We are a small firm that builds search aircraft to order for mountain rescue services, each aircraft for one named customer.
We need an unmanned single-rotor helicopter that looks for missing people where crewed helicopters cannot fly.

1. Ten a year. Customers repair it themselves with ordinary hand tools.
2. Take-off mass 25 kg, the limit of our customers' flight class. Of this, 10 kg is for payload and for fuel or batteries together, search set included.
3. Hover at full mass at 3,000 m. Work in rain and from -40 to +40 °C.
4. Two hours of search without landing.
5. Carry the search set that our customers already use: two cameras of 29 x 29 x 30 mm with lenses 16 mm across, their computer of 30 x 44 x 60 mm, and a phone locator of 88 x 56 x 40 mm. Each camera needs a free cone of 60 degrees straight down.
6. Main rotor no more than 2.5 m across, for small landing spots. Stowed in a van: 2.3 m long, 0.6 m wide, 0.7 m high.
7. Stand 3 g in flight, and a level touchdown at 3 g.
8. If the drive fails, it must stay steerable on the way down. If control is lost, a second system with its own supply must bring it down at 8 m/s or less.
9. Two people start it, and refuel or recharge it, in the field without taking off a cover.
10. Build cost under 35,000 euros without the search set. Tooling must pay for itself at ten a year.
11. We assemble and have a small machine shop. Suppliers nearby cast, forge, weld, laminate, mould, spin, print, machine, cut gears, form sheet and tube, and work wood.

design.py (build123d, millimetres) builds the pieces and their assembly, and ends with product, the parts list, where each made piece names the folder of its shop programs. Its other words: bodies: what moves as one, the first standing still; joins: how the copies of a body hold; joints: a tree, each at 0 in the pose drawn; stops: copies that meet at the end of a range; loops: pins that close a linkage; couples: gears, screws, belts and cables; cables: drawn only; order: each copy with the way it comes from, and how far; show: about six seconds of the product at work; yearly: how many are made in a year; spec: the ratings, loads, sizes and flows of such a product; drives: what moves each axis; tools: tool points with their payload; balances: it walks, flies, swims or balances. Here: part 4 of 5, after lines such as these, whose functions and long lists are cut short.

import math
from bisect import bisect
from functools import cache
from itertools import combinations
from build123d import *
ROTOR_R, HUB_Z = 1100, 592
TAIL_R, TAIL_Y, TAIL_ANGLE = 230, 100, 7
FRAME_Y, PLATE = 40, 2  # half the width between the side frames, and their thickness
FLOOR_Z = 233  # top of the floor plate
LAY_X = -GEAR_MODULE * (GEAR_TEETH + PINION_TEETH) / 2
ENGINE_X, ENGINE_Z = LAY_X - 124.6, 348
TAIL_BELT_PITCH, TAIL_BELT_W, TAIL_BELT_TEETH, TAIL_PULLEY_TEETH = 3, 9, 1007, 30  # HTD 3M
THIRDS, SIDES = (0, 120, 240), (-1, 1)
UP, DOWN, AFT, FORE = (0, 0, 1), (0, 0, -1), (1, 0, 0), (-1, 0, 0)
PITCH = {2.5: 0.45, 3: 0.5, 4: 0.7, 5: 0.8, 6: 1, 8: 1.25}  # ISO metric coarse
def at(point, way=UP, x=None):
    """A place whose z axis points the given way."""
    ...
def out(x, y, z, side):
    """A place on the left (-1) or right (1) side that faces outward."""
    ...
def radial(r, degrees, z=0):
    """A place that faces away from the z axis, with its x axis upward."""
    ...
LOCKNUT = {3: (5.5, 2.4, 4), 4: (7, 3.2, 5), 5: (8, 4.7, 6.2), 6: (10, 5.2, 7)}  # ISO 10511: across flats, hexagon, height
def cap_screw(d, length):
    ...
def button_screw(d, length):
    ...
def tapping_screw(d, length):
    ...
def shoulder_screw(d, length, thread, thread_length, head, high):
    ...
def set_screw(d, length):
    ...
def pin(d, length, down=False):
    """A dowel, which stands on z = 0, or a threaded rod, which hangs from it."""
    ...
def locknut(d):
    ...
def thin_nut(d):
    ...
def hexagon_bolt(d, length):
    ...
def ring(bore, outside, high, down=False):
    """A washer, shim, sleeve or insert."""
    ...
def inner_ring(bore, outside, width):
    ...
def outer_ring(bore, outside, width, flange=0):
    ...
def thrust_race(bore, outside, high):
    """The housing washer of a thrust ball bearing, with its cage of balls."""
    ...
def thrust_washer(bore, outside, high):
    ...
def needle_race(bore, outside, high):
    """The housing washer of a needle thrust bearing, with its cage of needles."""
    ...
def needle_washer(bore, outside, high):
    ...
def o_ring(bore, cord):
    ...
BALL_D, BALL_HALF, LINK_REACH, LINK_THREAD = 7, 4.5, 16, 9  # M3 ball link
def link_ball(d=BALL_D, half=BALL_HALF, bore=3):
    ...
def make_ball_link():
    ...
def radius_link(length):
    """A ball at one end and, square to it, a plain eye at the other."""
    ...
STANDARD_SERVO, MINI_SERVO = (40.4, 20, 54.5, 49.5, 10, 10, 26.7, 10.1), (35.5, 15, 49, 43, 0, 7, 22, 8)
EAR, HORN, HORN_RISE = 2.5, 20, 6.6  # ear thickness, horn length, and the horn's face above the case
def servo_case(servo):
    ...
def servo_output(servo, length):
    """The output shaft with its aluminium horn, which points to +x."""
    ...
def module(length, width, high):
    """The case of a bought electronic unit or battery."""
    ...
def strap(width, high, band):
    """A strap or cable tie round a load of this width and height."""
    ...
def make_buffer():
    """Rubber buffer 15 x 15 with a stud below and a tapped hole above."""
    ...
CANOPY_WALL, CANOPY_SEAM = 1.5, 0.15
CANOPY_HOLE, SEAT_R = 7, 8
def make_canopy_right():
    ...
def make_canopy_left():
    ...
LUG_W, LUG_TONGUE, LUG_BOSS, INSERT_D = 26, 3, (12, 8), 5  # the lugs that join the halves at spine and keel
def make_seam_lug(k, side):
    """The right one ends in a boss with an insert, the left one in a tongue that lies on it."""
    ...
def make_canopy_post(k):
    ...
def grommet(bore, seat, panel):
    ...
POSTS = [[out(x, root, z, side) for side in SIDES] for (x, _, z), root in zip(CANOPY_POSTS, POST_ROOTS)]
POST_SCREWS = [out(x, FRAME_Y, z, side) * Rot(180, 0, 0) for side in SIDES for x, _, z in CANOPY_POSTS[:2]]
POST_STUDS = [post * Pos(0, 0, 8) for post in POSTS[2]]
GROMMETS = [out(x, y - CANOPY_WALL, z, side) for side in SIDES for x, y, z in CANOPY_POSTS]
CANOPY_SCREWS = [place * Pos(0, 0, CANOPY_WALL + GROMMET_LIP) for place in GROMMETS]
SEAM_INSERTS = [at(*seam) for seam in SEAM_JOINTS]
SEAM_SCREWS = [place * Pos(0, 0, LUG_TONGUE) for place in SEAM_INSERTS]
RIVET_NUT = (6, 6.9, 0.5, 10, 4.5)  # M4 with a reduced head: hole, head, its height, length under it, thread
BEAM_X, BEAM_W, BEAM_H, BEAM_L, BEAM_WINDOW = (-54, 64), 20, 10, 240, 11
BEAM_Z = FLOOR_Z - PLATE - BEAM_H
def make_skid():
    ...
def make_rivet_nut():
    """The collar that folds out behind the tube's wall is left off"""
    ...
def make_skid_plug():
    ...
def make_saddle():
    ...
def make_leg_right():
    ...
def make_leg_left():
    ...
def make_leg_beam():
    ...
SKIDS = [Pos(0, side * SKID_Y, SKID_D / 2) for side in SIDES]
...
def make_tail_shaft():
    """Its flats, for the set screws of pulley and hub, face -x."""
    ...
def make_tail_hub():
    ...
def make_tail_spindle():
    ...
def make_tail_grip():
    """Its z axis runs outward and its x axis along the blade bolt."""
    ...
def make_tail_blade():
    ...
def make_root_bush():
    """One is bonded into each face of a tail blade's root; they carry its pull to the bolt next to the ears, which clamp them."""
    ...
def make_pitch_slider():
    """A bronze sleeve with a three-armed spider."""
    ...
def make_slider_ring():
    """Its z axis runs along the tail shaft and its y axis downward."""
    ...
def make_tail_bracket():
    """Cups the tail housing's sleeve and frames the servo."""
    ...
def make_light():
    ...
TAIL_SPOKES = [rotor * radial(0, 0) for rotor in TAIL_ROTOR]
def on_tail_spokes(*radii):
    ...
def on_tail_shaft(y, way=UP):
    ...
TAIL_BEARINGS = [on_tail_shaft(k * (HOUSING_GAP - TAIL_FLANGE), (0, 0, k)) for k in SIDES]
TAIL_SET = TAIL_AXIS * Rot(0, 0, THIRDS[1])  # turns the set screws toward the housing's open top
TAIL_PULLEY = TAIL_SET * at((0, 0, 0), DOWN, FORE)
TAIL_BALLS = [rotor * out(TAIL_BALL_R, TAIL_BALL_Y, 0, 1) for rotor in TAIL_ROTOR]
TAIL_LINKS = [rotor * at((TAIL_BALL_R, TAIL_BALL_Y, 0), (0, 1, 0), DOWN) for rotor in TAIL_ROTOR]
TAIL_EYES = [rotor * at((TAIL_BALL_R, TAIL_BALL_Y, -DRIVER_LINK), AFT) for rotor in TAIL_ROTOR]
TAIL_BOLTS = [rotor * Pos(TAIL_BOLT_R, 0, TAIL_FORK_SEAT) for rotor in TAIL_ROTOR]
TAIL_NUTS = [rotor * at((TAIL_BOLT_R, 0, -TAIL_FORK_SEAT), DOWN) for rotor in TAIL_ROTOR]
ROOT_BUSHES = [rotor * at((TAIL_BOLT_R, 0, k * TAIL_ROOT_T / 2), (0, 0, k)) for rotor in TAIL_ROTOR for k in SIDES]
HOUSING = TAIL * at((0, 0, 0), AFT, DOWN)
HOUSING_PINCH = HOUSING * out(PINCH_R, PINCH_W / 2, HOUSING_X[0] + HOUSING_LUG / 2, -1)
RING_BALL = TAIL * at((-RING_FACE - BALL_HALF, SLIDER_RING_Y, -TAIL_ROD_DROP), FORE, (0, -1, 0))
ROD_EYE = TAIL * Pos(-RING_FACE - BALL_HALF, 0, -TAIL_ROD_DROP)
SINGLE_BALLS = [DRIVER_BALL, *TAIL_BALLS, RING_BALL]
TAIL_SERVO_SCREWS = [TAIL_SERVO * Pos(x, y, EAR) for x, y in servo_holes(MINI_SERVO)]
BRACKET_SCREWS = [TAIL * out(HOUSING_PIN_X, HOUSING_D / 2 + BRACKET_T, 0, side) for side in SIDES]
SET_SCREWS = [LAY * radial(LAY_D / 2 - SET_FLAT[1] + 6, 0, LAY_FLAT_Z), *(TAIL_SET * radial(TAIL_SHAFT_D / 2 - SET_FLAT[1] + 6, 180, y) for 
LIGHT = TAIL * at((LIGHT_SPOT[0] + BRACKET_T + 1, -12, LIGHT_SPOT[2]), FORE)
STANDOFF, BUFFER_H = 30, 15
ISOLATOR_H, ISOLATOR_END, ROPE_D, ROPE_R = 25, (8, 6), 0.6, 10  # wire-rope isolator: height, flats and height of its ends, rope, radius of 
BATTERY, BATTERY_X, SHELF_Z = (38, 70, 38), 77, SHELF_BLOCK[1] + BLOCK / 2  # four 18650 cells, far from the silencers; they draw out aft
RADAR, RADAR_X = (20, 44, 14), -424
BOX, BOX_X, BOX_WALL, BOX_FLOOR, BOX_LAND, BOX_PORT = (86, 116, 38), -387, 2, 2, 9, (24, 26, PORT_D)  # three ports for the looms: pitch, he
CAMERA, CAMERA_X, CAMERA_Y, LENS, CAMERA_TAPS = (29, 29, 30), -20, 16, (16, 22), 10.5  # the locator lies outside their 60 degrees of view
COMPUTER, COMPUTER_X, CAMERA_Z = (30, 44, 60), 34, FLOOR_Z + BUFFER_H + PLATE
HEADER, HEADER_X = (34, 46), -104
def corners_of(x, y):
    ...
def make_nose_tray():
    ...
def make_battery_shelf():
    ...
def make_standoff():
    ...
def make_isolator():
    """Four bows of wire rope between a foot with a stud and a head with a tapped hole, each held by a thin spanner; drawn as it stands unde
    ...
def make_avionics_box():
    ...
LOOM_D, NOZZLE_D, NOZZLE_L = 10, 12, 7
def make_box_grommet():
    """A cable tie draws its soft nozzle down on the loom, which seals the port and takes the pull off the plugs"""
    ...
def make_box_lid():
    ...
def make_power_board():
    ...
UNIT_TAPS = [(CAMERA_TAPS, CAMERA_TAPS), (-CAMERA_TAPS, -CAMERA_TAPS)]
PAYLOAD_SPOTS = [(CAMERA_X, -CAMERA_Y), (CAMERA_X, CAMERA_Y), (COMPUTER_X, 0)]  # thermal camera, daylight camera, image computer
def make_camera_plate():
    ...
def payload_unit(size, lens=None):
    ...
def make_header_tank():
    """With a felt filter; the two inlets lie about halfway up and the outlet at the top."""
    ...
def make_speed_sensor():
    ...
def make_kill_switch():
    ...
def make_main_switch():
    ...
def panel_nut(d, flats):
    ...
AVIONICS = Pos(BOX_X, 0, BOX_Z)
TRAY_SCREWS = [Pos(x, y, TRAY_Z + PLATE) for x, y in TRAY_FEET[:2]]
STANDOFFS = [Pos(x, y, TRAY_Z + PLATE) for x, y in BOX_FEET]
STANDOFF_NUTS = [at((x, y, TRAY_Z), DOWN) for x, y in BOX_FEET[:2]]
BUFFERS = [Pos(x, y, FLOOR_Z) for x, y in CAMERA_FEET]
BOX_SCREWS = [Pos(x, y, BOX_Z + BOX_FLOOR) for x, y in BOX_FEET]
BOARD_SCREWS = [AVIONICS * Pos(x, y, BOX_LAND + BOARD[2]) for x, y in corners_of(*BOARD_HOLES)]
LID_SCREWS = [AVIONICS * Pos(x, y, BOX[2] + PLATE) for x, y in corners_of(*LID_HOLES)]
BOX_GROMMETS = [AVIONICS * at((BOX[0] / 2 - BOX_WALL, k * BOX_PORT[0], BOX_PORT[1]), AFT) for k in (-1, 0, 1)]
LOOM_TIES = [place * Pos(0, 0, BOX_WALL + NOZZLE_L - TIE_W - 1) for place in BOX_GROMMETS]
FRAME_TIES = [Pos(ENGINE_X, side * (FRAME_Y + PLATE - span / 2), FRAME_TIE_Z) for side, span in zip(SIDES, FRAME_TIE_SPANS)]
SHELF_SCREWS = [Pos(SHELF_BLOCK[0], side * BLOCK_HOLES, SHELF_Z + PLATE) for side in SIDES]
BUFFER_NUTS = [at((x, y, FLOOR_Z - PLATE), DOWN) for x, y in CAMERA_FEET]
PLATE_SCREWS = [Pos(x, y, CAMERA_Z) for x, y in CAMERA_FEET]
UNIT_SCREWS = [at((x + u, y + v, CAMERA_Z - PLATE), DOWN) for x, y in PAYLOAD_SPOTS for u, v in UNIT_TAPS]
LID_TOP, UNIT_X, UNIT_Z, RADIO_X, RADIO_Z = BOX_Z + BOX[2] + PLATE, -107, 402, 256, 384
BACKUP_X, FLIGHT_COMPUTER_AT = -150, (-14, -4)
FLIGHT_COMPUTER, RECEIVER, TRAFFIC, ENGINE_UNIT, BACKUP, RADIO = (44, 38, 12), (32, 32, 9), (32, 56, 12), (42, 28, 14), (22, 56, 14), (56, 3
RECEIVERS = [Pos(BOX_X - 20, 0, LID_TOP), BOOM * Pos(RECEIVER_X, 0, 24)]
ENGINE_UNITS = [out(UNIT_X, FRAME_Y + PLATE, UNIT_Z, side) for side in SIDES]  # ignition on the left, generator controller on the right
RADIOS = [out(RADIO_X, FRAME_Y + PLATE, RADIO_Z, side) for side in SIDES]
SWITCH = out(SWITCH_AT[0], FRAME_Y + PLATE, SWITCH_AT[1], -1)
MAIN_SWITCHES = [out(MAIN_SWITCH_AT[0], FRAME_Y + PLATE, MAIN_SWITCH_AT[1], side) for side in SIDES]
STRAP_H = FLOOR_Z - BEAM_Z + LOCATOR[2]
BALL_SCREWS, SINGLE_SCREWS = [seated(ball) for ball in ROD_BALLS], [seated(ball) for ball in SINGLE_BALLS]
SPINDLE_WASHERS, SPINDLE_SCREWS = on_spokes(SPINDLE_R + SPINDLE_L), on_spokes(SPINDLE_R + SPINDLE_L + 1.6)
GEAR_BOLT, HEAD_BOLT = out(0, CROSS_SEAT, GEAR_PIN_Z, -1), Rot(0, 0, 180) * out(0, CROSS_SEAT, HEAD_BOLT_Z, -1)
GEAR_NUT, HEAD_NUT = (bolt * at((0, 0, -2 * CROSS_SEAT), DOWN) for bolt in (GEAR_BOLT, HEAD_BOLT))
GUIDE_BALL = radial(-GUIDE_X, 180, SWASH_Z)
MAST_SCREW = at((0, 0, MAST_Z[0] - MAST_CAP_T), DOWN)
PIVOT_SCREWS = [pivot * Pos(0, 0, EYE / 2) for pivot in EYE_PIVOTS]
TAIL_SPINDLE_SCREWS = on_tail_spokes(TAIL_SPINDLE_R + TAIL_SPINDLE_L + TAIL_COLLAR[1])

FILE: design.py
HARDWARE = {  # each screw that has no nut is set with medium thread locker
    "Screw M3x8": [*SERVO_SCREWS, *BRACKET_SCREWS, *BOARD_SCREWS, *LID_SCREWS, *UNIT_SCREWS, *PICKUP_BOLTS],
    "Screw M3x10": [*DECK_BOLTS[:6], *ARM_BOLTS, *THROTTLE_SCREWS],
    "Screw M3x12": [*BALL_SCREWS[0:6:2], *BALL_SCREWS[12:], *COLLAR_SCREWS, *DECK_BOLTS[6:]],
    "Screw M3x14": [*BALL_SCREWS[6:12:2], *SINGLE_SCREWS],
    "Screw M3x16": [*BALL_SCREWS[1:12:2]],
    "Screw M4x6": [*PLATE_SCREWS, *BOX_SCREWS, *SHIELD_BOLTS],
    "Screw M4x8": [*(place for place in FRAME_SCREWS.values() if place not in LOW_SCREWS), *CHEEK_SCREWS, *OUTRIGGER_BOLTS, *TANK_SCREWS, *JACK_BLOCK_SCREWS, *SHELF_SCREWS, *SHROUD_SCREWS, *SEAM_SCREWS, *TRAY_SCREWS],
    "Screw M4x10": [*POST_SCREWS, *FLOOR_SCREWS, *STRUT_SCREWS, *SILENCER_SCREWS, *TOWER_SCREWS],
    "Screw M4x12": EXHAUST_SCREWS,
    "Screw M4x14": [*GEAR_SCREWS, BOOM_JACK_PINCH, HOUSING_PINCH],
    "Screw M4x16": BEAM_SCREWS,
    "Screw M4x25": RAIL_SCREWS,
    "Screw M4x30": [HEAD_BOLT],
    "Screw M4x35": CLAMP_PINCHES,
    "Screw M5x14": [*LEG_SCREWS, *HEAD_SCREWS],
    "Screw M5x16": BRACE_SCREWS[1::2],
    "Screw M5x20": BRACE_SCREWS[::2],
    "Screw M5x25": GENERATOR_SCREWS,
    "Screw M5x30": [GEAR_BOLT],
    "Screw M5x35": TAIL_SPINDLE_SCREWS,
    "Screw M6x12": [*END_SCREWS, *SPINDLE_SCREWS],
    "Screw M6x45": BLADE_BOLTS,
    "Screw M8x16": [MAST_SCREW],
    "Tail blade bolt": TAIL_BOLTS,
    "Low screw": LOW_SCREWS,
    "Canopy screw": CANOPY_SCREWS,
    "Foot screw": FOOT_SCREWS,
    "Saddle screw": SADDLE_BOLTS,
    "Jack bolt": JACK_BOLTS,
    "Boom jack bolt": BOOM_JACK_BOLTS,
    "Tail servo screw": TAIL_SERVO_SCREWS,
    "Pivot screw": [*PIVOT_SCREWS, *DRIVER_SCREWS],
    "Set screw": SET_SCREWS,
    "Post stud": POST_STUDS,
    "Locknut M3": THROTTLE_NUTS,
    "Locknut M4": [*STRUT_NUTS, *BUFFER_NUTS, *TAIL_NUTS, HEAD_NUT, *STANDOFF_NUTS],
    "Locknut M5": [*FOOT_NUTS, GEAR_NUT],
    "Locknut M6": BLADE_NUTS,
    "Silencer nut": SILENCER_NUTS,
    "Jam nut M3": ROD_NUTS,
    "Jam nut M4": [*JACK_NUTS, *BOOM_JACK_NUTS],
    "Jam nut M5": BRACE_NUTS,
    "Rivet nut": RIVET_NUTS,
    "Dowel": DOWELS,
    "Shear pin": SHEAR_PINS,
    "Driver shim": DRIVER_SHIMS,
    "Spindle washer": SPINDLE_WASHERS,
    "End washer": END_WASHERS,
    "Insert": [*TANK_INSERTS, *POSTS[2], *SEAM_INSERTS],
}

if __name__ == "__main__":
    assembly = Compound(children=[
        Pos(0, 0, FLOOR_Z - PLATE) * make_floor(),  # Floor-1
        *[place * make_side_frame() for place in WALLS],  # Side frame
        *[place * make_cross_block() for place in CROSS_BLOCKS],  # Cross block
        *[Pos(x, 0, BEAM_Z) * make_leg_beam() for x in BEAM_X],  # Leg beam
        Pos() * make_leg_left(),  # Leg left-1
        Pos() * make_leg_right(),  # Leg right-1
        *[place * make_saddle() for place in SADDLES],  # Saddle
        *[place * make_skid() for place in SKIDS],  # Skid
        *[place * make_skid_plug() for place in SKID_PLUGS],  # Skid plug
        Pos() * make_canopy_left(),  # Canopy left-1
        Pos() * make_canopy_right(),  # Canopy right-1
        Pos() * make_seam_lug(0, -1),  # Spine tongue-1
        Pos() * make_seam_lug(0, 1),  # Spine boss-1
        Pos() * make_seam_lug(1, -1),  # Keel tongue-1
        Pos() * make_seam_lug(1, 1),  # Keel boss-1
        *[place * make_canopy_post(0) for place in POSTS[0]],  # Upper post
        *[place * make_canopy_post(1) for place in POSTS[1]],  # Lower post
        *[place * make_canopy_post(2) for place in POSTS[2]],  # Rear post
        *[place * grommet(4, CANOPY_HOLE, CANOPY_WALL) for place in GROMMETS],  # Canopy grommet
        Pos() * make_tank_left(),  # Tank left-1
        Pos() * make_tank_right(),  # Tank right-1
        *[place * make_tank_plug() for place in TANK_PLUGS],  # Tank plug
        *[place * make_fuel_coupling() for place in FUEL_COUPLINGS],  # Fuel coupling
        Pos(HEADER_X, 0, FLOOR_Z) * make_header_tank(),  # Header tank-1
        *[place * make_outrigger() for place in OUTRIGGERS],  # Outrigger
        *[place * make_strut() for place in STRUTS],  # Strut
        *[place * make_boom_cheek() for place in WALLS],  # Boom cheek
        *[place * make_boom_clamp() for place in BOOM_CLAMPS],  # Boom clamp

        ENGINE * make_engine(),  # Engine-1
        ENGINE * make_crankshaft(),  # Crankshaft-1
        THROTTLE * make_throttle(),  # Throttle-1
        *[place * make_plug_cap() for place in PLUG_CAPS],  # Plug cap
        Pos() * make_silencer_left(),  # Silencer left-1
        Pos() * make_silencer_right(),  # Silencer right-1
        *[place * exhaust_flange(GASKET_T) for place in EXHAUST_PORTS],  # Exhaust gasket
        *[place * make_heat_shield() for place in SHIELDS],  # Heat shield
        PICKUP * make_pickup(),  # Crank pickup-1
        Pos(ENGINE_X, 0, MOUNT_Z) * make_engine_mount(),  # Engine mount-1
        Pos(ENGINE_X, 0, MOUNT_Z) * make_generator_stator(),  # Generator stator-1
        Pos(ENGINE_X, 0, CRANK_ENDS[0] + DOG_H) * make_generator_rotor(),  # Generator rotor-1
        Pos(ENGINE_X, 0, CRANK_ENDS[0]) * make_starter_dog(),  # Starter dog-1
        Pos(ENGINE_X, 0, FAN_Z) * make_fan(),  # Fan-1
        ENGINE * Pos(0, 0, ENGINE_TOP) * make_shroud(),  # Shroud-1
        Pos(ENGINE_X, 0, CLUTCH_Z) * make_clutch_hub(),  # Clutch hub-1
        Pos(ENGINE_X, 0, CLUTCH_Z) * make_clutch_drum(),  # Clutch drum-1
        Pos(ENGINE_X, 0, BELT_Z) * make_main_belt(),  # Main belt-1

        Pos(0, 0, LOWER_Z) * make_bearing_block(),  # Bearing block-1
        Pos(0, 0, DECK_Z) * make_deck(),  # Deck-1
        Pos(0, 0, DECK_Z) * make_tower(),  # Tower-1
        LAY * Pos(0, 0, LAY_Z) * make_layshaft(),  # Layshaft-1
        *[place * inner_ring(*LAY_BEARING) for place in LAY_BEARINGS],  # Layshaft bearing inner
        *[place * outer_ring(*LAY_BEARING) for place in LAY_BEARINGS],  # Layshaft bearing outer
        LAY * Pos(0, 0, PINION_Z) * make_pinion(),  # Pinion-1
        LAY * out(0, -12, PINION_Z + PINION_HUB / 2, 1) * pin(PINION_PIN, 24),  # Pinion pin-1
        LAY * Pos(0, 0, LAY_UPPER_Z + LAY_BEARING[2]) * ring(LAY_SEAT + 0.1, 16, FREEWHEEL_Z - LAY_UPPER_Z - LAY_BEARING[2]),  # Layshaft spacer-1
        LAY * Pos(0, 0, FREEWHEEL_Z) * ring(*FREEWHEEL),  # Freewheel-1
        LAY * Pos(0, 0, FREEWHEEL_Z) * make_driven_pulley(),  # Driven pulley-1
        LAY * BOOM * tail_pulley(LAY_D),  # Front pulley-1
        LAY * BOOM * make_tail_belt(),  # Tail belt-1
        Pos(0, 0, MAST_Z[0]) * make_mast(),  # Mast-1
        *[place * inner_ring(*MAST_BEARING) for place in MAST_BEARINGS],  # Mast bearing inner
        *[place * outer_ring(*MAST_BEARING) for place in MAST_BEARINGS],  # Mast bearing outer
        LIFT * thrust_race(*LIFT_BEARING),  # Lift bearing race-1
        LIFT * thrust_washer(*LIFT_BEARING),  # Lift bearing washer-1
        at((0, 0, MAST_Z[0]), DOWN) * make_mast_cap(),  # Mast cap-1
        Pos(0, 0, LOWER_TOP) * make_gear_hub(),  # Gear hub-1
        Pos(0, 0, GEAR_Z) * make_main_gear(),  # Main gear-1
        Pos(MAGNET_R, 0, GEAR_Z + GEAR_W - MAGNET[1]) * pin(*MAGNET),  # Magnet-1
        TRIGGER * pin(*MAGNET),  # Magnet-2
        Pos(*SENSOR_SPOT, DECK_Z) * make_speed_sensor(),  # Speed sensor-1

        *[place * make_servo_mount() for place in SERVO_MOUNTS],  # Servo mount
        *[place * servo_case(STANDARD_SERVO) for place in SERVOS],  # Swash servo
        *[place * servo_output(STANDARD_SERVO, HORN) for place in HORNS],  # Swash horn
        THROTTLE_SERVO * servo_case(MINI_SERVO),  # Throttle servo-1
        THROTTLE_HORN * servo_output(MINI_SERVO, HORN),  # Throttle horn-1
        SWASH * make_swash_ball(),  # Swash ball-1
        SWASH * make_swash_race(),  # Swash race-1
        SWASH * make_lower_ring(),  # Lower ring-1
        SWASH * Pos(0, 0, RING_SEAT) * inner_ring(*SWASH_BEARING),  # Swash bearing inner-1
        SWASH * Pos(0, 0, RING_SEAT) * outer_ring(*SWASH_BEARING),  # Swash bearing outer-1
        ROTOR[0] * Pos(0, 0, -LINK) * make_upper_ring(),  # Upper ring-1
        radial(GUIDE_PIN_R, 180, SWASH_Z) * pin(GUIDE_PIN, 32),  # Guide pin-1
        GUIDE_BALL * link_ball(BALL_D, 2.5, GUIDE_PIN + 0.06),  # Guide ball-1
        Pos(GUIDE_X, 0, DECK_Z) * make_swash_guide(),  # Swash guide-1
        *[place * link_ball() for place in (*ROD_BALLS, *SINGLE_BALLS)],  # Link ball
        *[place * make_ball_link() for place in ROD_ENDS],  # Ball link
        *[place * pin(3, ROD_L, True) for place in RODS],  # Push rod
        DRIVER * make_driver_arm(),  # Driver arm-1
        *[place * radius_link(DRIVER_LINK) for place in (DRIVER_END, *TAIL_LINKS)],  # Radius link

        ROTOR[0] * make_hub(),  # Hub-1
        *[place * make_spindle() for place in on_spokes(SPINDLE_R)],  # Spindle
        *[place * pin(*SPINDLE_PIN) for place in SPINDLE_PINS],  # Spindle pin
        *[place * o_ring(SPINDLE_EYE, DAMPER) for place in on_spokes(HUB_REACH - DAMPER_SEAT[1] * 3 / 4, HUB_REACH - DAMPER_SEAT[1] / 4)],  # Damper
        *[place * ring(SPINDLE_D + 0.1, 13, 1) for place in on_spokes(GRIP_R - 1)],  # Spindle shim
        *[place * ring(OUTER_BEARING[0] + 0.1, 12, 1) for place in on_spokes(OUTER_R - 1)],  # Thrust shim
        *[place * make_grip() for place in SPOKES],  # Grip
        *[place * inner_ring(*GRIP_BEARING) for place in on_spokes(GRIP_R)],  # Grip bearing inner
        *[place * outer_ring(*GRIP_BEARING) for place in on_spokes(GRIP_R)],  # Grip bearing outer
        *[place * inner_ring(*OUTER_BEARING) for place in on_spokes(OUTER_R)],  # Fork bearing inner
        *[place * outer_ring(*OUTER_BEARING) for place in on_spokes(OUTER_R)],  # Fork bearing outer
        *[place * needle_race(*GRIP_THRUST) for place in on_spokes(THRUST_R)],  # Grip thrust race
        *[place * needle_washer(*GRIP_THRUST) for place in on_spokes(THRUST_R)],  # Grip thrust washer
        *[place * make_pitch_arm() for place in ROTOR],  # Pitch arm
        *[place * Pos(BOLT_R, 0, 0) * make_main_blade() for place in ROTOR],  # Main blade
        *[place * Pos(BOLT_R, 0, 0) * make_nose_weight() for place in ROTOR],  # Nose weight
        *[place * make_root_plate() for place in ROOT_PLATES],  # Root plate

        BOOM * Pos(BOOM_X[0], 0, 0) * make_boom(),  # Boom-1
        BOOM_JACK * make_boom_jack(),  # Boom jack-1
        *[place * make_brace_collar() for place in BRACE_COLLARS],  # Brace collar
        *[axis * Pos(0, 0, PLUG_AT + PLUG_HEAD) * make_brace() for axis in BRACE_AXES[::2]],  # Brace
        *[axis * Pos(0, 0, PLUG_AT) * make_brace_plug() for axis in BRACE_AXES],  # Brace plug
        *[place * make_brace_eye() for place in BRACE_EYES],  # Brace eye
        *[ball * link_ball(11.1, EYE_HALF, 5) for pair in BRACE_BALLS for ball in pair],  # Brace ball
        BOOM * Pos(RECEIVER_X, 0, 0) * make_receiver_collar(),  # Receiver collar-1
        *[BOOM * Pos(x, 0, 0) * make_cable_tie() for x in TIE_X],  # Cable tie
        Pos(0, 0, RAIL_Z) * make_rail(),  # Rail-1
        BOOM * Pos(CRADLE_X, 0, 0) * make_cradle(),  # Cradle-1
        *[place * make_aerial() for place in AERIALS],  # Aerial
        Pos() * make_parachute_housing(),  # Parachute housing-1
        Pos() * make_parachute(),  # Parachute-1
        Pos() * make_parachute_lid(),  # Parachute lid-1
        LAUNCHER_PORT * make_launcher_plug(),  # Launcher plug-1

        HOUSING * make_tail_housing(),  # Tail housing-1
        TAIL_SET * Pos(0, 0, TAIL_SHAFT_Y[0]) * make_tail_shaft(),  # Tail shaft-1
        *[place * inner_ring(*TAIL_BEARING) for place in TAIL_BEARINGS],  # Tail bearing inner
        *[place * outer_ring(*TAIL_BEARING, TAIL_FLANGE) for place in TAIL_BEARINGS],  # Tail bearing outer
        TAIL_PULLEY * tail_pulley(TAIL_SHAFT_D),  # Tail pulley-1
        on_tail_shaft(-HOUSING_GAP + TAIL_FLANGE) * ring(TAIL_SHAFT_D + 0.1, 10.5, HOUSING_GAP - TAIL_FLANGE - TAIL_PULLEY_HALF),  # Tail spacer-1
        on_tail_shaft(TAIL_PULLEY_HALF + TAIL_PULLEY_HUB) * ring(TAIL_SHAFT_D + 0.1, 10.5, 1),  # Pulley shim-1
        TAIL_SET * Pos(0, 0, TAIL_Y) * make_tail_hub(),  # Tail hub-1
        *[place * make_tail_spindle() for place in on_tail_spokes(TAIL_SPINDLE_R)],  # Tail spindle
        *[place * ring(TAIL_SPINDLE_D + 0.1, 10, TAIL_SHIM) for place in on_tail_spokes(TAIL_HUB_FLAT, TAIL_OUTER_R - TAIL_SHIM)],  # Tail shim
        *[place * make_tail_grip() for place in TAIL_SPOKES],  # Tail grip

        *[place * inner_ring(*TAIL_GRIP_BEARING) for place in on_tail_spokes(TAIL_GRIP_R, TAIL_OUTER_R)],  # Tail grip bearing inner
        *[place * outer_ring(*TAIL_GRIP_BEARING) for place in on_tail_spokes(TAIL_GRIP_R, TAIL_OUTER_R)],  # Tail grip bearing outer
        *[place * thrust_race(*TAIL_THRUST) for place in on_tail_spokes(TAIL_THRUST_R)],  # Tail thrust race
        *[place * thrust_washer(*TAIL_THRUST) for place in on_tail_spokes(TAIL_THRUST_R)],  # Tail thrust washer
        *[place * Pos(TAIL_BOLT_R, 0, 0) * Rot(180, 0, 0) * make_tail_blade() for place in TAIL_ROTOR],  # Tail blade
        *[place * make_root_bush() for place in ROOT_BUSHES],  # Root bush
        on_tail_shaft(SPIDER_Y) * make_pitch_slider(),  # Pitch slider-1
        on_tail_shaft(SLIDER_RING_Y - SLIDER_BEARING[2] / 2) * inner_ring(*SLIDER_BEARING),  # Slider bearing inner-1
        on_tail_shaft(SLIDER_RING_Y - SLIDER_BEARING[2] / 2) * outer_ring(*SLIDER_BEARING),  # Slider bearing outer-1
        TAIL * out(0, SLIDER_RING_Y, 0, 1) * make_slider_ring(),  # Slider ring-1
        RING_BALL * radius_link(SLIDER_RING_Y),  # Tail rod-1
        TAIL * make_tail_bracket(),  # Tail bracket-1
        TAIL_SERVO * servo_case(MINI_SERVO),  # Tail servo-1
        TAIL_SERVO * servo_output(MINI_SERVO, TAIL_HORN),  # Tail horn-1
        LIGHT * make_light(),  # Position light-1

        Pos(0, 0, TRAY_Z) * make_nose_tray(),  # Nose tray-1
        *[place * make_standoff() for place in STANDOFFS],  # Standoff
        *[place * Pos(0, 0, STANDOFF) * make_isolator() for place in STANDOFFS],  # Isolator
        *[place * make_buffer() for place in BUFFERS],  # Buffer
        AVIONICS * make_avionics_box(),  # Avionics box-1
        *[place * make_box_grommet() for place in BOX_GROMMETS],  # Box grommet
        *[place * ring(NOZZLE_D, NOZZLE_D + 2, TIE_W) for place in LOOM_TIES],  # Loom tie
        FRAME_TIES[0] * strap(FRAME_TIE_SPANS[0], FRAME_TIE_H, TIE_W),  # Frame tie left-1
        FRAME_TIES[1] * strap(FRAME_TIE_SPANS[1], FRAME_TIE_H, TIE_W),  # Frame tie right-1
        Pos(*FLOOR_PORT, FLOOR_Z - PLATE) * grommet(PORT_D - 3, PORT_D, PLATE),  # Floor grommet-1
        AVIONICS * Pos(0, 0, BOX_LAND) * make_power_board(),  # Power board-1
        AVIONICS * Pos(0, 0, BOX[2]) * make_box_lid(),  # Box lid-1
        AVIONICS * at((*FLIGHT_COMPUTER_AT, BOX[2]), DOWN, AFT) * module(*FLIGHT_COMPUTER),  # Flight computer-1
        *[place * module(*RECEIVER) for place in RECEIVERS],  # Satellite receiver
        Pos(BOX_X + 20, 0, LID_TOP) * module(*TRAFFIC),  # Traffic receiver-1
        Pos(RADAR_X, 0, TRAY_Z + PLATE) * module(*RADAR),  # Radar altimeter-1
        Pos(0, 0, SHELF_Z) * make_battery_shelf(),  # Battery shelf-1
        Pos(BATTERY_X, 0, SHELF_Z + PLATE) * module(*BATTERY),  # Battery-1
        Pos(BATTERY_X, 0, SHELF_Z + (PLATE + BATTERY[2]) / 2) * Rot(0, 0, 90) * strap(BATTERY[0], PLATE + BATTERY[2], STRAP_W),  # Battery strap-1
        Pos(BACKUP_X, 0, FLOOR_Z) * module(*BACKUP),  # Backup battery-1
        ENGINE_UNITS[0] * module(*ENGINE_UNIT),  # Ignition-1
        ENGINE_UNITS[1] * module(*ENGINE_UNIT),  # Generator controller-1
        Pos(0, 0, CAMERA_Z - PLATE) * make_camera_plate(),  # Camera plate-1
        Pos(*PAYLOAD_SPOTS[0], CAMERA_Z) * payload_unit(CAMERA, LENS),  # Thermal camera-1
        Pos(*PAYLOAD_SPOTS[1], CAMERA_Z) * payload_unit(CAMERA, LENS),  # Daylight camera-1
        Pos(*PAYLOAD_SPOTS[2], CAMERA_Z) * payload_unit(COMPUTER),  # Image computer-1
        at((LOCATOR_X, 0, BEAM_Z), DOWN, AFT) * module(*LOCATOR),  # Phone locator-1
        *[Pos(x, 0, FLOOR_Z - STRAP_H / 2) * strap(LOCATOR[1], STRAP_H, STRAP_W) for x in LOCATOR_STRAPS],  # Locator strap
        *[place * module(*RADIO) for place in RADIOS],  # Radio
        SWITCH * make_kill_switch(),  # Kill switch-1
        SWITCH * panel_nut(6, 8),  # Switch nut-1
        MAIN_SWITCHES[0] * make_main_switch(),  # Arming switch-1
        MAIN_SWITCHES[1] * make_main_switch(),  # Master switch-1
        *[place * panel_nut(12, 14) for place in MAIN_SWITCHES],  # Panel nut

        *[place * cap_screw(3, 8) for place in HARDWARE["Screw M3x8"]],  # Screw M3x8
        *[place * cap_screw(3, 10) for place in HARDWARE["Screw M3x10"]],  # Screw M3x10
        *[place * cap_screw(3, 12) for place in HARDWARE["Screw M3x12"]],  # Screw M3x12
        *[place * cap_screw(3, 14) for place in HARDWARE["Screw M3x14"]],  # Screw M3x14
        *[place * cap_screw(3, 16) for place in HARDWARE["Screw M3x16"]],  # Screw M3x16
        *[place * cap_screw(4, 6) for place in HARDWARE["Screw M4x6"]],  # Screw M4x6
        *[place * cap_screw(4, 8) for place in HARDWARE["Screw M4x8"]],  # Screw M4x8
        *[place * cap_screw(4, 10) for place in HARDWARE["Screw M4x10"]],  # Screw M4x10
        *[place * cap_screw(4, 12) for place in HARDWARE["Screw M4x12"]],  # Screw M4x12
        *[place * cap_screw(4, 14) for place in HARDWARE["Screw M4x14"]],  # Screw M4x14
        *[place * cap_screw(4, 16) for place in HARDWARE["Screw M4x16"]],  # Screw M4x16
        *[place * cap_screw(4, 25) for place in HARDWARE["Screw M4x25"]],  # Screw M4x25
        *[place * cap_screw(4, 30) for place in HARDWARE["Screw M4x30"]],  # Screw M4x30
        *[place * cap_screw(4, 35) for place in HARDWARE["Screw M4x35"]],  # Screw M4x35
        *[place * cap_screw(5, 14) for place in HARDWARE["Screw M5x14"]],  # Screw M5x14
        *[place * cap_screw(5, 16) for place in HARDWARE["Screw M5x16"]],  # Screw M5x16
        *[place * cap_screw(5, 20) for place in HARDWARE["Screw M5x20"]],  # Screw M5x20
        *[place * cap_screw(5, 25) for place in HARDWARE["Screw M5x25"]],  # Screw M5x25
        *[place * cap_screw(5, 30) for place in HARDWARE["Screw M5x30"]],  # Screw M5x30
        *[place * cap_screw(5, 35) for place in HARDWARE["Screw M5x35"]],  # Screw M5x35
        *[place * cap_screw(6, 12) for place in HARDWARE["Screw M6x12"]],  # Screw M6x12
        *[place * cap_screw(6, 45) for place in HARDWARE["Screw M6x45"]],  # Screw M6x45
        *[place * cap_screw(8, 16) for place in HARDWARE["Screw M8x16"]],  # Screw M8x16
        *[place * cap_screw(4, 28) for place in HARDWARE["Tail blade bolt"]],  # Tail blade bolt
        *[place * button_screw(4, 8) for place in HARDWARE["Low screw"]],  # Low screw
        *[place * button_screw(4, 12) for place in HARDWARE["Canopy screw"]],  # Canopy screw
        *[place * button_screw(5, 20) for place in HARDWARE["Foot screw"]],  # Foot screw
        *[place * button_screw(4, 16) for place in HARDWARE["Saddle screw"]],  # Saddle screw
        *[place * hexagon_bolt(4, JACK_L) for place in HARDWARE["Jack bolt"]],  # Jack bolt
        *[place * hexagon_bolt(4, BOOM_JACK_L) for place in HARDWARE["Boom jack bolt"]],  # Boom jack bolt
        *[place * tapping_screw(2.9, 9.5) for place in HARDWARE["Tail servo screw"]],  # Tail servo screw
        *[place * shoulder_screw(EYE, EYE, 3, 3.5, 6.6, 3) for place in HARDWARE["Pivot screw"]],  # Pivot screw
        *[place * set_screw(4, 6) for place in HARDWARE["Set screw"]],  # Set screw
        *[place * pin(4, 14, True) for place in HARDWARE["Post stud"]],  # Post stud
        *[place * locknut(3) for place in HARDWARE["Locknut M3"]],  # Locknut M3
        *[place * locknut(4) for place in HARDWARE["Locknut M4"]],  # Locknut M4
        *[place * locknut(5) for place in HARDWARE["Locknut M5"]],  # Locknut M5
        *[place * locknut(6) for place in HARDWARE["Locknut M6"]],  # Locknut M6
        *[place * locknut(4) for place in HARDWARE["Silencer nut"]],  # Silencer nut
        *[place * thin_nut(3) for place in HARDWARE["Jam nut M3"]],  # Jam nut M3
        *[place * thin_nut(4) for place in HARDWARE["Jam nut M4"]],  # Jam nut M4
        *[place * thin_nut(5) for place in HARDWARE["Jam nut M5"]],  # Jam nut M5
        *[place * make_rivet_nut() for place in HARDWARE["Rivet nut"]],  # Rivet nut
        *[place * pin(*DOWEL) for place in HARDWARE["Dowel"]],  # Dowel
        *[place * pin(*SHEAR_PIN, True) for place in HARDWARE["Shear pin"]],  # Shear pin
        *[place * ring(EYE + 0.1, 8, DRIVER_SHIM) for place in HARDWARE["Driver shim"]],  # Driver shim
        *[place * ring(6.4, 12, 1.6) for place in HARDWARE["Spindle washer"]],  # Spindle washer
        *[place * ring(6.4, 18, 1.6) for place in HARDWARE["End washer"]],  # End washer
        *[place * ring(4, INSERT_D, 6, True) for place in HARDWARE["Insert"]],  # Insert
    ])


# ---------------------------------------------------------------- pieces
AL6061, AL7075, SHAFT_STEEL, NYLON = "aluminium 6061-T6", "aluminium 7075-T6", "alloy steel 42CrMo4", "PA12"
BRIGHT, BLACK, CARBON, RED, GREY, BLADE_GREY = "aluminium", "black anodise", "#1c1d20 paint", "#e0140f paint", "#c4c6c8 paint", "#3a3c40 paint"
LINER = "#c4c6c8 fuel-proof epoxy paint"
MADE = {  # by material and finish
    (AL7075, CARBON): ["Floor", "Side frame", "Leg left", "Leg right", "Camera plate", "Battery shelf"],
    (AL7075, BLACK): ["Root plate"],
    (AL7075, BRIGHT): ["Boom cheek", "Leg beam", "Hub", "Grip", "Pitch arm", "Driver arm", "Lower ring", "Upper ring", "Gear hub", "Tail hub", "Tail grip", "Tail housing", "Slider ring", "Mast cap", "Root bush"],
    (AL6061, BRIGHT): ["Cross block", "Outrigger", "Boom clamp", "Boom jack", "Engine mount", "Fan", "Bearing block", "Deck", "Tower", "Servo mount", "Upper post", "Lower post", "Rear post", "Brace plug", "Avionics box", "Box lid"],
    (AL6061, BLACK): ["Saddle", "Skid", "Boom", "Brace", "Brace collar", "Rail"],
    ("aluminium 5052-H32", BRIGHT): ["Strut", "Nose tray", "Shroud", "Heat shield"],
    (SHAFT_STEEL, "steel"): ["Mast", "Spindle", "Tail shaft", "Tail spindle"],
    ("case-hardening steel 16MnCr5", "steel"): ["Layshaft"],
    (SHAFT_STEEL, "blackened steel"): ["Pinion", "Starter dog"],
    ("phosphor bronze", "bronze"): ["Pitch slider"],
    ("acetal (POM)", "white plastic"): ["Main gear"],
    ("acetal (POM)", "black plastic"): ["Swash guide"],
    (NYLON, GREY): ["Tank left", "Tank right"],
    (NYLON, "black plastic"): ["Cradle", "Receiver collar", "Parachute housing", "Parachute lid", "Tail bracket", "Spine tongue", "Spine boss", "Keel tongue", "Keel boss"],
    ("PC-ABS", RED): ["Canopy left", "Canopy right"],
    ("spruce", BLADE_GREY): ["Main blade"],
    ("brass C360", BLADE_GREY): ["Nose weight"],
    ("phenolic laminate", "#26282b plastic"): ["Tail blade"],
    ("FR4", "green"): ["Power board"],
}


def thread(d, start, end, male=False, pitch=None):
    return {"male": male, "d": d, "pitch": pitch or PITCH[d], "from": list(start), "to": list(end)}


def unit(name, material, finish, *pieces):
    """A bought unit; each of its pieces is (name, grams, threads...)."""
    return {piece: {"bought": name, "material": material, "finish": finish, "grams": grams, **({"threads": threads} if threads else {})} for piece, grams, *threads in pieces}


def bearing(name, stem, grams):
    return unit(f"ball bearing {name}", STEEL, "steel", (f"{stem} inner", 0.4 * grams), (f"{stem} outer", 0.6 * grams))


def shank_bolt(piece, d, length, shank, grams):
    """Its plain shank runs through all that it carries; only the nut is on its thread."""
    return unit(f"socket bolt M{d} x {length} with a plain shank of {shank}, 12.9", "alloy steel 12.9", "blackened steel", (piece, grams, thread(d, (0, 0, -shank), (0, 0, -length), True)))


def servo(name, size, stem, grams, horn):
    face = size[5] + HORN_RISE
    return {**unit(name, AL6061, BLACK, (f"{stem} servo", grams)), **unit(name, AL6061, BRIGHT, (f"{stem} horn", 5, thread(3, (horn, 0, face), (horn, 0, face - 3.5))))}


STEEL, PLASTIC = "bearing steel 100Cr6", "black plastic"
ENGINE_NAME, CLUTCH_NAME, LINK_NAME = "petrol engine 80 cm3 5.5 kW, two-cylinder two-stroke motor with carburettor", "centrifugal clutch with HTD 5M pulley, 24 teeth", "ball link M3 with its ball"
PAYLOAD_TAPS = [thread(3, (x, y, 0), (x, y, 7)) for x, y in UNIT_TAPS]
CRANK_TAPS = [thread(6, (0, 0, z - ENGINE_Z), (0, 0, z - ENGINE_Z + k * 16)) for z, k in zip(CRANK_ENDS, (1, -1))]
ENGINE_TAPS = [
    *(thread(5, (x, y, -ENGINE_TOP), (x, y, 14 - ENGINE_TOP)) for x, y in corners_of(ENGINE_BOLTS, ENGINE_BOLTS)),
    *(thread(4, (0, k * SHROUD_SCREW_Y, ENGINE_TOP), (0, k * SHROUD_SCREW_Y, ENGINE_TOP - 10)) for k in SIDES),
    *(thread(3, (PICKUP_SCREWS[0], k * PICKUP_SCREWS[1], ENGINE_TOP), (PICKUP_SCREWS[0], k * PICKUP_SCREWS[1], ENGINE_TOP - 8)) for k in SIDES),
    *(thread(5, (x, side * (y - 4), z), (x, side * (y - HEAD_TAP), z)) for side in SIDES for x, y, z in HEAD_BOLTS),
    *(thread(4, (PORT[0], side * HEAD_Y[1], PORT[1] + k * PORT_SCREWS), (PORT[0], side * (HEAD_Y[1] - 11), PORT[1] + k * PORT_SCREWS)) for side in SIDES for k in SIDES),
]
SHIELD_TAPS = [[thread(4, *(tuple(round(v, 2) for v in (boss * Pos(0, 0, z)).position) for z in (0, -8))) for boss in bosses] for bosses in SHIELD_BOSSES]
HUB_MIDDLE = -TAIL_PULLEY_HALF - TAIL_PULLEY_HUB / 2
BOUGHT = {
    **{name: {"bought": f"ISO4762 {name.split()[1]}"} for name in HARDWARE if name.startswith("Screw")},
    **{name: {"bought": f"ISO10511 {name.split()[1]}"} for name in HARDWARE if name.startswith("Locknut")},
    **{name: {"bought": f"ISO4035 {name.split()[2]}"} for name in HARDWARE if name.startswith("Jam nut")},
    **{name: {"bought": standard} for name, standard in {
        "Canopy screw": "ISO7380 M4x12", "Foot screw": "ISO7380 M5x20", "Saddle screw": "ISO7380 M4x16", "Low screw": "ISO7380 M4x8", "Jack bolt": f"ISO4017 M4x{JACK_L}", "Boom jack bolt": f"ISO4017 M4x{BOOM_JACK_L}",
        "Tail servo screw": "TAPPING 2.9x9.5", "Set screw": "ISO4026 M4x6", "Post stud": "ROD M4x14", "Push rod": f"ROD M3x{ROD_L}",
        "Spindle washer": "ISO7089 M6", "Insert": "INSERT M4x6", "Pinion pin": "ISO2338 4x24", "Guide pin": "ISO2338 3x32", "Dowel": "ISO2338 4x8",
        "Damper": "ORING 14x2.5", "Position light": "LED 5"}.items()},
    **shank_bolt("Screw M6x45", 6, 45, 34, 12.8), **shank_bolt("Screw M5x30", 5, 30, 22, 6.4), **shank_bolt("Screw M4x30", 4, 30, 22, 3.9), **shank_bolt("Tail blade bolt", 4, 28, 20, 3.7),
    **unit("all-metal lock nut M4", "stainless steel 304", "steel", ("Silencer nut", 1, thread(4, (0, 0, 0), (0, 0, LOCKNUT[4][2])))),
    # the ball bearings stand in the weather, and are sealed or shielded, and greased for life; the thrust bearings are packed with low-temperature grease
    **bearing("6002-2RS", "Mast bearing", 30), **bearing("6001-2RS", "Layshaft bearing", 22), **bearing("6800-2RS", "Grip bearing", 5.5), **bearing("608-2RS", "Fork bearing", 12),
    **bearing("6801-2RS", "Slider bearing", 6.5), **bearing("6808-2RS", "Swash bearing", 33), **bearing("F688-ZZ, flanged", "Tail bearing", 4), **bearing("688-2RS", "Tail grip bearing", 4),
    **unit("thrust ball bearing 51102", STEEL, "steel", ("Lift bearing race", 15), ("Lift bearing washer", 8)),
    **unit("needle thrust bearing AXK 0821 with two washers LS 0821", STEEL, "steel", ("Grip thrust race", 8), ("Grip thrust washer", 6)),
    **unit("thrust ball bearing F8-16M", STEEL, "steel", ("Tail thrust race", 2.5), ("Tail thrust washer", 1.4)),
    **unit("hardened dowel pin 6 m6 x 24, steel, ISO 8734", STEEL, "steel", ("Spindle pin", 5.3)),
    **unit("shear pin 1.5 x 3, polystyrene", "PS", "white plastic", ("Shear pin", 0.01)),
    **unit("sealed two-pole elbow plug for a hole of 8", "silicone", "orange rubber", ("Launcher plug", 2)),
    **unit("blind rivet nut M4, reduced head, sheet 0.5-3, steel", "zinc steel", "zinc steel", ("Rivet nut", 1.1, thread(4, (0, 0, RIVET_NUT[4] - RIVET_NUT[3]), (0, 0, -RIVET_NUT[3])))),
    **unit("spherical plain bearing GE20C", STEEL, "steel", ("Swash ball", 32), ("Swash race", 33)),
    **unit("drawn cup roller clutch with bearings HFL1226", STEEL, "steel", ("Freewheel", 18)),
    **unit("large washer ISO 7093 M6", "stainless steel 304", "steel", ("End washer", 2.8)),
    **unit("shim ring 10 x 13 x 1", "stainless steel 304", "steel", ("Spindle shim", 0.4)),
    **unit("shim ring 8 x 12 x 1", "stainless steel 304", "steel", ("Thrust shim", 0.5)),
    **unit("shim ring 4 x 8 x 0.5, steel, DIN 988", "stainless steel 304", "steel", ("Driver shim", 0.15)),
    **unit("shim ring 8 x 10 x 0.5", "stainless steel 304", "steel", ("Tail shim", 0.1)),
    **unit("spacer sleeve 12 x 16 x 12", AL6061, BRIGHT, ("Layshaft spacer", 3)),
    **unit("spacer sleeve 8 x 10.5 x 7", AL6061, BRIGHT, ("Tail spacer", 0.7)),
    **unit("shim ring 8 x 10.5 x 1", "stainless steel 304", "steel", ("Pulley shim", 0.3)),
    **unit("shoulder screw 4 x 4, M3", "stainless steel 304", "steel", ("Pivot screw", 1.3, thread(3, (0, 0, -EYE), (0, 0, -EYE - 3.5), True))),
    **unit("male-female hexagon standoff M4 x 30 + 8", AL6061, BRIGHT, ("Standoff", 3.5, thread(4, (0, 0, 0), (0, 0, -8), True), thread(4, (0, 0, STANDOFF), (0, 0, STANDOFF - 12)))),
    **unit("silicone rubber buffer 15 x 15 M4, 30 Shore A, stud and tapped hole", "silicone", "black rubber", ("Buffer", 6, thread(4, (0, 0, 0), (0, 0, -10), True), thread(4, (0, 0, BUFFER_H), (0, 0, BUFFER_H - 5)))),
    **unit("rubber grommet 4 x 7 x 1.5", "rubber EPDM", "black rubber", ("Canopy grommet", 0.3)),
    **unit("rubber grommet 11 x 14 x 2", "rubber EPDM", "black rubber", ("Floor grommet", 0.6)),
    **unit("rubber sleeve grommet 10 x 14 x 2", "rubber EPDM", "black rubber", ("Box grommet", 1)),
    **unit("tube end plug 18 x 1.5", "TPE", "black rubber", ("Skid plug", 2)),
    **unit("fuel tank stopper 20 with a pull ring", "rubber FKM", "black rubber", ("Tank plug", 10)),
    **unit("self-sealing fuel coupling, bore 4, with FKM seals and a spigot of 10", AL6061, BRIGHT, ("Fuel coupling", 6)),
    **unit("header tank 35 ml with felt filter", "PET", "white plastic", ("Header tank", 22)),
    **unit(LINK_NAME, "stainless steel 303", "steel", ("Link ball", 1)),
    **unit(LINK_NAME, "PA6-GF30", PLASTIC, ("Ball link", 0.6, thread(3, (LINK_REACH, 0, 0), (LINK_REACH - LINK_THREAD, 0, 0))), ("Radius link", 0.8), ("Tail rod", 1.8)),
    **unit("pivot ball 7, bore 3", "stainless steel 303", "steel", ("Guide ball", 1)),
    **unit("male rod end M5 with two spacers", STEEL, "steel", ("Brace ball", 4), ("Brace eye", 9, thread(5, (EYE_REACH, 0, 0), (EYE_REACH - EYE_SHANK, 0, 0), True))),
    **unit(ENGINE_NAME, "aluminium A356", BRIGHT, ("Engine", 2050, *ENGINE_TAPS), ("Throttle", 8, thread(3, (HORN, 0, 0), (HORN, 0, -3.5)))),
    **unit(ENGINE_NAME, "alloy steel 42CrMo4", "steel", ("Crankshaft", 200, *CRANK_TAPS)),
    **unit("shielded spark plug cap", "silicone", "black rubber", ("Plug cap", 16)),
    **unit("box silencer with flanged header, left", "stainless steel 304", "steel", ("Silencer left", 270, *SHIELD_TAPS[0])),
    **unit("box silencer with flanged header, right", "stainless steel 304", "steel", ("Silencer right", 270, *SHIELD_TAPS[1])),
    **unit("exhaust gasket, two holes at 22, soft copper", "copper", "copper", ("Exhaust gasket", 2.5)),
    **unit("Hall crank pickup of the ignition module 5 V, to 150 C", "PPS-GF40", PLASTIC, ("Crank pickup", 4)),
    **unit("samarium-cobalt magnet 4 x 3, to 250 C", "samarium-cobalt", "steel", ("Magnet", 0.3)),
    **unit("brushless generator 14.8 V 200 W", AL6061, BLACK, ("Generator stator", 240), ("Generator rotor", 130)),
    **unit(CLUTCH_NAME, "steel C45", "steel", ("Clutch hub", 190), ("Clutch drum", 150)),
    **unit("timing pulley HTD 5M, 36 teeth, bore 18, without flanges", AL7075, BRIGHT, ("Driven pulley", 110)),
    **unit("timing pulley HTD 3M, 30 teeth, bore 14", AL7075, BRIGHT, ("Front pulley", 24, thread(4, (LAY_D / 2 + 5.5, 0, HUB_MIDDLE), (LAY_D / 2, 0, HUB_MIDDLE)))),
    **unit("timing pulley HTD 3M, 30 teeth, bore 8", AL7075, BRIGHT, ("Tail pulley", 25, thread(4, (TAIL_SHAFT_D / 2 + 5.5, 0, HUB_MIDDLE), (TAIL_SHAFT_D / 2, 0, HUB_MIDDLE)))),
    **unit("timing belt HTD 400-5M-15, high-power grade", "rubber CR", "black rubber", ("Main belt", 24)),
    **unit(f"timing belt HTD {TAIL_BELT_TEETH * TAIL_BELT_PITCH}-3M-9, made endless to length", "rubber CR", "black rubber", ("Tail belt", 65)),
    **servo("brushless standard servo 14.8 V 3.2 N m with horn", STANDARD_SERVO, "Swash", 72, HORN),
    **servo("mini servo 7.4 V 0.8 N m with horn", MINI_SERVO, "Throttle", 38, HORN),
    **servo("brushless mini tail servo 14.8 V 1.6 N m with horn", MINI_SERVO, "Tail", 42, TAIL_HORN),
    **unit("parachute 12 m2 for 25 kg with spring launcher 7.4 V", "PA6", "orange plastic", ("Parachute", 820)),
    **unit("lithium-ion battery in a hard case, 14.8 V 2800 mAh, with protection, thermistor and 20 A fuse", "PC", PLASTIC, ("Battery", 220)),
    **unit("lithium-ion battery in a hard case, 7.4 V 450 mAh, with protection and thermistor", "PC", "blue plastic", ("Backup battery", 30)),
    **unit("twin ignition module 7.4 V 5 W", AL6061, BRIGHT, ("Ignition", 60)),
    **unit("generator controller and charger 14.8 V 200 W with 20 A fuse", AL6061, BLACK, ("Generator controller", 45)),
    **unit("flight computer with inertial unit and barometer 5 V 2.5 W", AL6061, BLACK, ("Flight computer", 35)),
    **unit("satellite receiver with compass 5 V 0.5 W", "ABS", PLASTIC, ("Satellite receiver", 18)),
    **unit("FLARM and ADS-B unit 5 V 1 W", "ABS", PLASTIC, ("Traffic receiver", 30)),
    **unit("radar altimeter 24 GHz 5 V 1.5 W", "ABS", PLASTIC, ("Radar altimeter", 25)),
    **unit("Hall speed sensor 5 V", "PA6", PLASTIC, ("Speed sensor", 4)),
    **unit("data radio 5 V 3 W", AL6061, BRIGHT, ("Radio", 45)),
    **unit("toggle switch 6 A with an M6 x 0.75 bush", "PA6", "chrome", ("Kill switch", 4, thread(6, (0, 0, -PLATE), (0, 0, 6), True, 0.75))),
    **unit("panel nut M6 x 0.75", "brass C360", "chrome", ("Switch nut", 0.4, thread(6, (0, 0, 0), (0, 0, 2), pitch=0.75))),
    **unit("two-pole toggle switch 15 A with a locking lever and an M12 x 0.75 bush", "PA6", "chrome", *((name, 22, thread(12, (0, 0, -PLATE), (0, 0, 9), True, 0.75)) for name in ("Arming switch", "Master switch"))),
    **unit("panel nut M12 x 0.75", "brass C360", "chrome", ("Panel nut", 1, thread(12, (0, 0, 0), (0, 0, 2), pitch=0.75))),
    **unit("cable tie 3.6 x 200", "PA6", PLASTIC, ("Cable tie", 0.6)),
    **unit("cable tie 3.6 x 100", "PA6", PLASTIC, ("Loom tie", 0.3)),
    **unit("rod aerial 868 MHz", "TPU", PLASTIC, ("Aerial", 18)),
    **unit("thermal camera 640 x 512, 5 V 1.5 W", AL6061, BLACK, ("Thermal camera", 70, *PAYLOAD_TAPS)),
    **unit("daylight camera 5 V 2 W", AL6061, BLACK, ("Daylight camera", 65, *PAYLOAD_TAPS)),
    **unit("image computer 14.8 V 15 W", AL6061, BLACK, ("Image computer", 150, *PAYLOAD_TAPS)),
    **unit("mobile phone locator 14.8 V 20 W", AL6061, BRIGHT, ("Phone locator", 320)),
    **unit("hook-and-loop strap 12 x 200", "fabric", "black fabric", ("Battery strap", 3)),
    **unit("hook-and-loop strap 12 x 250", "fabric", "red fabric", ("Locator strap", 4)),
    **unit("compact wire-rope isolator 25 x 25 M4, 0.25 N/mm, stainless rope, stud and tapped hole", AL6061, BRIGHT,
           ("Isolator", 5, thread(4, (0, 0, 0), (0, 0, -10), True), thread(4, (0, 0, ISOLATOR_H), (0, 0, ISOLATOR_H - 5)))),
    **unit("heat-stabilised cable tie 3.6 x 100", "PA6", PLASTIC, ("Frame tie left", 0.3)),
    **unit("heat-stabilised cable tie 3.6 x 140", "PA6", PLASTIC, ("Frame tie right", 0.4)),
}
PIECES = {**{name: {"folder": name.lower().replace(" ", "_"), "material": material, "finish": finish} for (material, finish), names in MADE.items() for name in names}, **BOUGHT}
for name in ("Tank left", "Tank right"):
    PIECES[name]["inside"] = LINER


# ---------------------------------------------------------------- bodies, joints and joins
def one(*names):
    return [f"{name}-1" for name in names]


def copies(name, *numbers):
    return [f"{name}-{n}" for n in numbers]


def nth(n, *names):
    return [f"{name}-{n}" for name in names]


def pairs(n, *names):
    """Both copies of each piece on the nth blade."""
    return [copy for name in names for copy in copies(name, 2 * n - 1, 2 * n)]


def hardware(*places):
    return [f"{name}-{k + 1}" for place in places for name, row in HARDWARE.items() for k, other in enumerate(row) if other is place]


def ball(k):
    """The kth link ball with its screw."""
    return [f"Link ball-{k + 1}", *hardware([*BALL_SCREWS, *SINGLE_SCREWS][k])]


def push_rod(n):
    return [f"Push rod-{n}", *pairs(n, "Ball link", "Jam nut M3")]


def xyz(vector):
    return [round(value, 4) for value in vector]


def joint(name, kind, on, moves, place, limits=None, **words):
    return {"name": name, "type": kind, "on": on, "moves": moves, "at": xyz(place.position), "axis": xyz(place.z_axis.direction), **({"range": limits} if limits else {}), **words}


def ball_loop(first, second, place):
    return {"between": [first, second], "type": "ball", "at": xyz(place.position), "axis": xyz(place.z_axis.direction)}


BLADES, FIRST_SINGLE = (1, 2, 3), len(ROD_BALLS)
BODIES = {
    "frame": one("Floor"),
    "crank": [*one("Crankshaft", "Generator rotor", "Starter dog", "Fan", "Clutch hub", "Clutch drum"), "Magnet-2", *hardware(*END_WASHERS[:2], *END_SCREWS[:2])],
    "layshaft": [*one("Layshaft", "Pinion", "Pinion pin", "Layshaft spacer", "Freewheel", "Driven pulley", "Front pulley"), *pairs(1, "Layshaft bearing inner"), *hardware(END_WASHERS[2], END_SCREWS[2], SET_SCREWS[0])],
    "rotor": [*one("Mast", "Mast cap", "Lift bearing washer", "Gear hub", "Main gear", "Magnet", "Hub"), *pairs(1, "Mast bearing inner"),
              *hardware(*GEAR_SCREWS, GEAR_BOLT, GEAR_NUT, HEAD_BOLT, HEAD_NUT, MAST_SCREW, *DRIVER_SHIMS, *DRIVER_SCREWS),
              *(copy for n in BLADES for copy in (*nth(n, "Spindle pin"), *pairs(n, "Damper")))],
    **{f"spindle {n}": [*nth(n, "Spindle", "Spindle shim", "Grip bearing inner", "Grip thrust washer", "Thrust shim", "Fork bearing inner"), *hardware(SPINDLE_WASHERS[n - 1], SPINDLE_SCREWS[n - 1])] for n in BLADES},
    **{f"grip {n}": [*nth(n, "Grip", "Pitch arm", "Grip thrust race", "Grip bearing outer", "Fork bearing outer"), *ball(2 * n + 5), *hardware(*ARM_BOLTS[2 * n - 2:2 * n], BLADE_BOLTS[n - 1], BLADE_NUTS[n - 1])] for n in BLADES},
    **{f"blade {n}": [*nth(n, "Main blade", "Nose weight"), *pairs(n, "Root plate")] for n in BLADES},
    "swash ball": one("Swash ball"),
    "guide ball": one("Guide ball"),
    "lower ring": [*one("Lower ring", "Swash race", "Swash bearing inner", "Guide pin"), *ball(1), *ball(3), *ball(5)],
    "upper ring": [*one("Upper ring", "Swash bearing outer"), *ball(6), *ball(8), *ball(10), *ball(FIRST_SINGLE)],
    "driver arm": [*one("Driver arm"), *hardware(PIVOT_SCREWS[0])],
    "driver link": one("Radius link"),
    **{f"horn {n}": [*nth(n, "Swash horn"), *ball(2 * n - 2)] for n in BLADES},
    **{f"servo link {n}": push_rod(n) for n in BLADES},
    **{f"pitch link {n}": push_rod(n + 3) for n in BLADES},
    "throttle horn": [*one("Throttle horn"), *ball(12)],
    "throttle link": push_rod(7),
    "throttle lever": [*one("Throttle"), *ball(13)],
    "tail rotor": [*one("Tail shaft", "Tail pulley", "Tail spacer", "Pulley shim", "Tail hub"), *pairs(1, "Tail bearing inner"), *hardware(*SET_SCREWS[1:], *TAIL_SPINDLE_SCREWS),
                   *(copy for n in BLADES for copy in (*nth(n, "Tail spindle", "Tail thrust washer"), *pairs(n, "Tail shim", "Tail grip bearing inner")))],
    **{f"tail grip {n}": [*nth(n, "Tail grip", "Tail blade", "Tail thrust race"), *pairs(n, "Tail grip bearing outer", "Root bush"), *ball(FIRST_SINGLE + n), *hardware(TAIL_BOLTS[n - 1], TAIL_NUTS[n - 1])] for n in BLADES},
    **{f"tail link {n}": nth(n + 1, "Radius link") for n in BLADES},
    "pitch slider": [*one("Pitch slider", "Slider bearing inner"), *hardware(*PIVOT_SCREWS[1:4])],
    "slider ring": [*one("Slider ring", "Slider bearing outer"), *ball(FIRST_SINGLE + 4)],
    "tail horn": [*one("Tail horn"), *hardware(PIVOT_SCREWS[4])],
    "tail rod": one("Tail rod"),
}
SERVO_RANGE, TAIL_RANGE, THROTTLE_RANGE, LAG = [-35, 35], [-22, 22], [-40, 40], [-119, 119]  # the servos give 21 degrees of blade pitch and 27 of tail pitch each way

JOINTS = [
    joint("main rotor", "hinge", "frame", "rotor", at((0, 0, HUB_Z), DOWN)),
    joint("layshaft", "hinge", "frame", "layshaft", at((LAY_X, 0, GEAR_Z), DOWN)),
    joint("engine", "hinge", "frame", "crank", at(ENGINE.position, DOWN)),
    joint("tail rotor", "hinge", "frame", "tail rotor", TAIL_AXIS),
    *(joint(f"servo {n}", "hinge", "frame", f"horn {n}", HORNS[n - 1], SERVO_RANGE) for n in BLADES),
    *(joint(f"servo link {n}", "ball", f"horn {n}", f"servo link {n}", HORN_BALLS[n - 1]) for n in BLADES),
    joint("collective", "slide", "frame", "swash ball", SWASH, [-SWASH_TRAVEL, SWASH_TRAVEL]),
    joint("cyclic", "ball", "swash ball", "lower ring", SWASH),
    joint("guide ball", "slide", "lower ring", "guide ball", GUIDE_BALL, [-1, 1]),
    joint("swash bearing", "hinge", "lower ring", "upper ring", SWASH),
    joint("driver arm", "hinge", "rotor", "driver arm", DRIVER * out(0, 0, 0, 1)),
    joint("driver link", "hinge", "driver arm", "driver link", ELBOW),
    *(joint(f"flap {n}", "hinge", "rotor", f"spindle {n}", ROTOR[n - 1] * out(SPINDLE_PIN_R, 0, 0, -1), [-FLAP, FLAP], holds_by=[f"Damper-{2 * n}", f"Spindle-{n}"]) for n in BLADES),
    *(joint(f"pitch {n}", "hinge", f"spindle {n}", f"grip {n}", SPOKES[n - 1] * Pos(0, 0, THRUST_R)) for n in BLADES),
    *(joint(f"pitch link {n}", "ball", "upper ring", f"pitch link {n}", UPPER_BALLS[n - 1]) for n in BLADES),
    *(joint(f"lag {n}", "hinge", f"grip {n}", f"blade {n}", ROTOR[n - 1] * Pos(BOLT_R, 0, 0), LAG, holds_by=[f"Grip-{n}", f"Root plate-{2 * n}"]) for n in BLADES),
    joint("throttle servo", "hinge", "frame", "throttle horn", THROTTLE_HORN, THROTTLE_RANGE),
    joint("throttle link", "ball", "throttle horn", "throttle link", THROTTLE_BALLS[0]),
    joint("throttle", "hinge", "frame", "throttle lever", THROTTLE),
    joint("tail servo", "hinge", "frame", "tail horn", TAIL_SERVO, TAIL_RANGE),
    joint("tail rod", "hinge", "tail horn", "tail rod", ROD_EYE),
    joint("pitch slider", "turn-slide", "tail rotor", "pitch slider", on_tail_shaft(SPIDER_Y)),
    joint("slider bearing", "hinge", "pitch slider", "slider ring", on_tail_shaft(SLIDER_RING_Y)),
    *(joint(f"tail pitch {n}", "hinge", "tail rotor", f"tail grip {n}", TAIL_SPOKES[n - 1] * Pos(0, 0, TAIL_THRUST_R)) for n in BLADES),
    *(joint(f"tail link {n}", "hinge", "pitch slider", f"tail link {n}", TAIL_EYES[n - 1]) for n in BLADES),
]
LOOPS = [
    *(ball_loop(f"servo link {n}", "lower ring", LOWER_BALLS[n - 1]) for n in BLADES),
    {"between": ["frame", "guide ball"], "type": "slot", "at": xyz(GUIDE_BALL.position), "axis": list(AFT), "along": list(UP)},
    ball_loop("driver link", "upper ring", DRIVER_BALL),
    *(ball_loop(f"pitch link {n}", f"grip {n}", GRIP_BALLS[n - 1]) for n in BLADES),
    ball_loop("throttle link", "throttle lever", THROTTLE_BALLS[1]),
    ball_loop("tail rod", "slider ring", RING_BALL),
    *(ball_loop(f"tail link {n}", f"tail grip {n}", TAIL_BALLS[n - 1]) for n in BLADES),
]
PRESSED = [
    # the bearing seats are wetted with retaining compound as well, since heat opens the aluminium
    *zip(pairs(1, "Mast bearing outer", "Layshaft bearing outer", "Tail bearing outer"), one("Bearing block", "Tower", "Bearing block", "Deck", "Tail housing", "Tail housing")),
    *(nth(n, ring_name, "Grip") for n in BLADES for ring_name in ("Grip bearing outer", "Fork bearing outer")),
    *((copy, f"Tail grip-{n}") for n in BLADES for copy in pairs(n, "Tail grip bearing outer")),
    # the inner rings on mast, shafts and spindles are push fits, held by shoulders, shims and end screws
    *zip(pairs(1, "Mast bearing inner", "Layshaft bearing inner", "Tail bearing inner"), one("Mast", "Mast", "Layshaft", "Layshaft", "Tail shaft", "Tail shaft")),
    *(nth(n, ring_name, "Spindle") for n in BLADES for ring_name in ("Grip bearing inner", "Fork bearing inner")),
    *((copy, f"Tail spindle-{n}") for n in BLADES for copy in pairs(n, "Tail grip bearing inner")),
    *((f"Spindle pin-{n}", "Hub-1") for n in BLADES),
    *zip(hardware(*DOWELS), one(*2 * (len(LOWER_DOWELS) * ["Bearing block"] + len(DECK_DOWELS) * ["Deck"]))),
    *(one(a, b) for a, b in (("Swash race", "Lower ring"), ("Guide pin", "Lower ring"), ("Pinion pin", "Pinion"), ("Freewheel", "Driven pulley"), ("Magnet", "Main gear"))),
    ("Magnet-2", "Crankshaft-1"),
    *((f"Skid plug-{k + 1}", f"Skid-{k // 2 + 1}") for k in range(4)),
    *((copy, "Engine-1") for copy in pairs(1, "Plug cap")),
    one("Launcher plug", "Parachute housing"),
    *zip(pairs(1, "Tank plug"), one("Tank left", "Tank right")),
    *zip(copies("Insert", *range(1, 13)), one(*4 * ["Tank left"], *4 * ["Tank right"], *2 * ["Parachute housing"], "Spine boss", "Keel boss")),  # knurled, and set hot
]
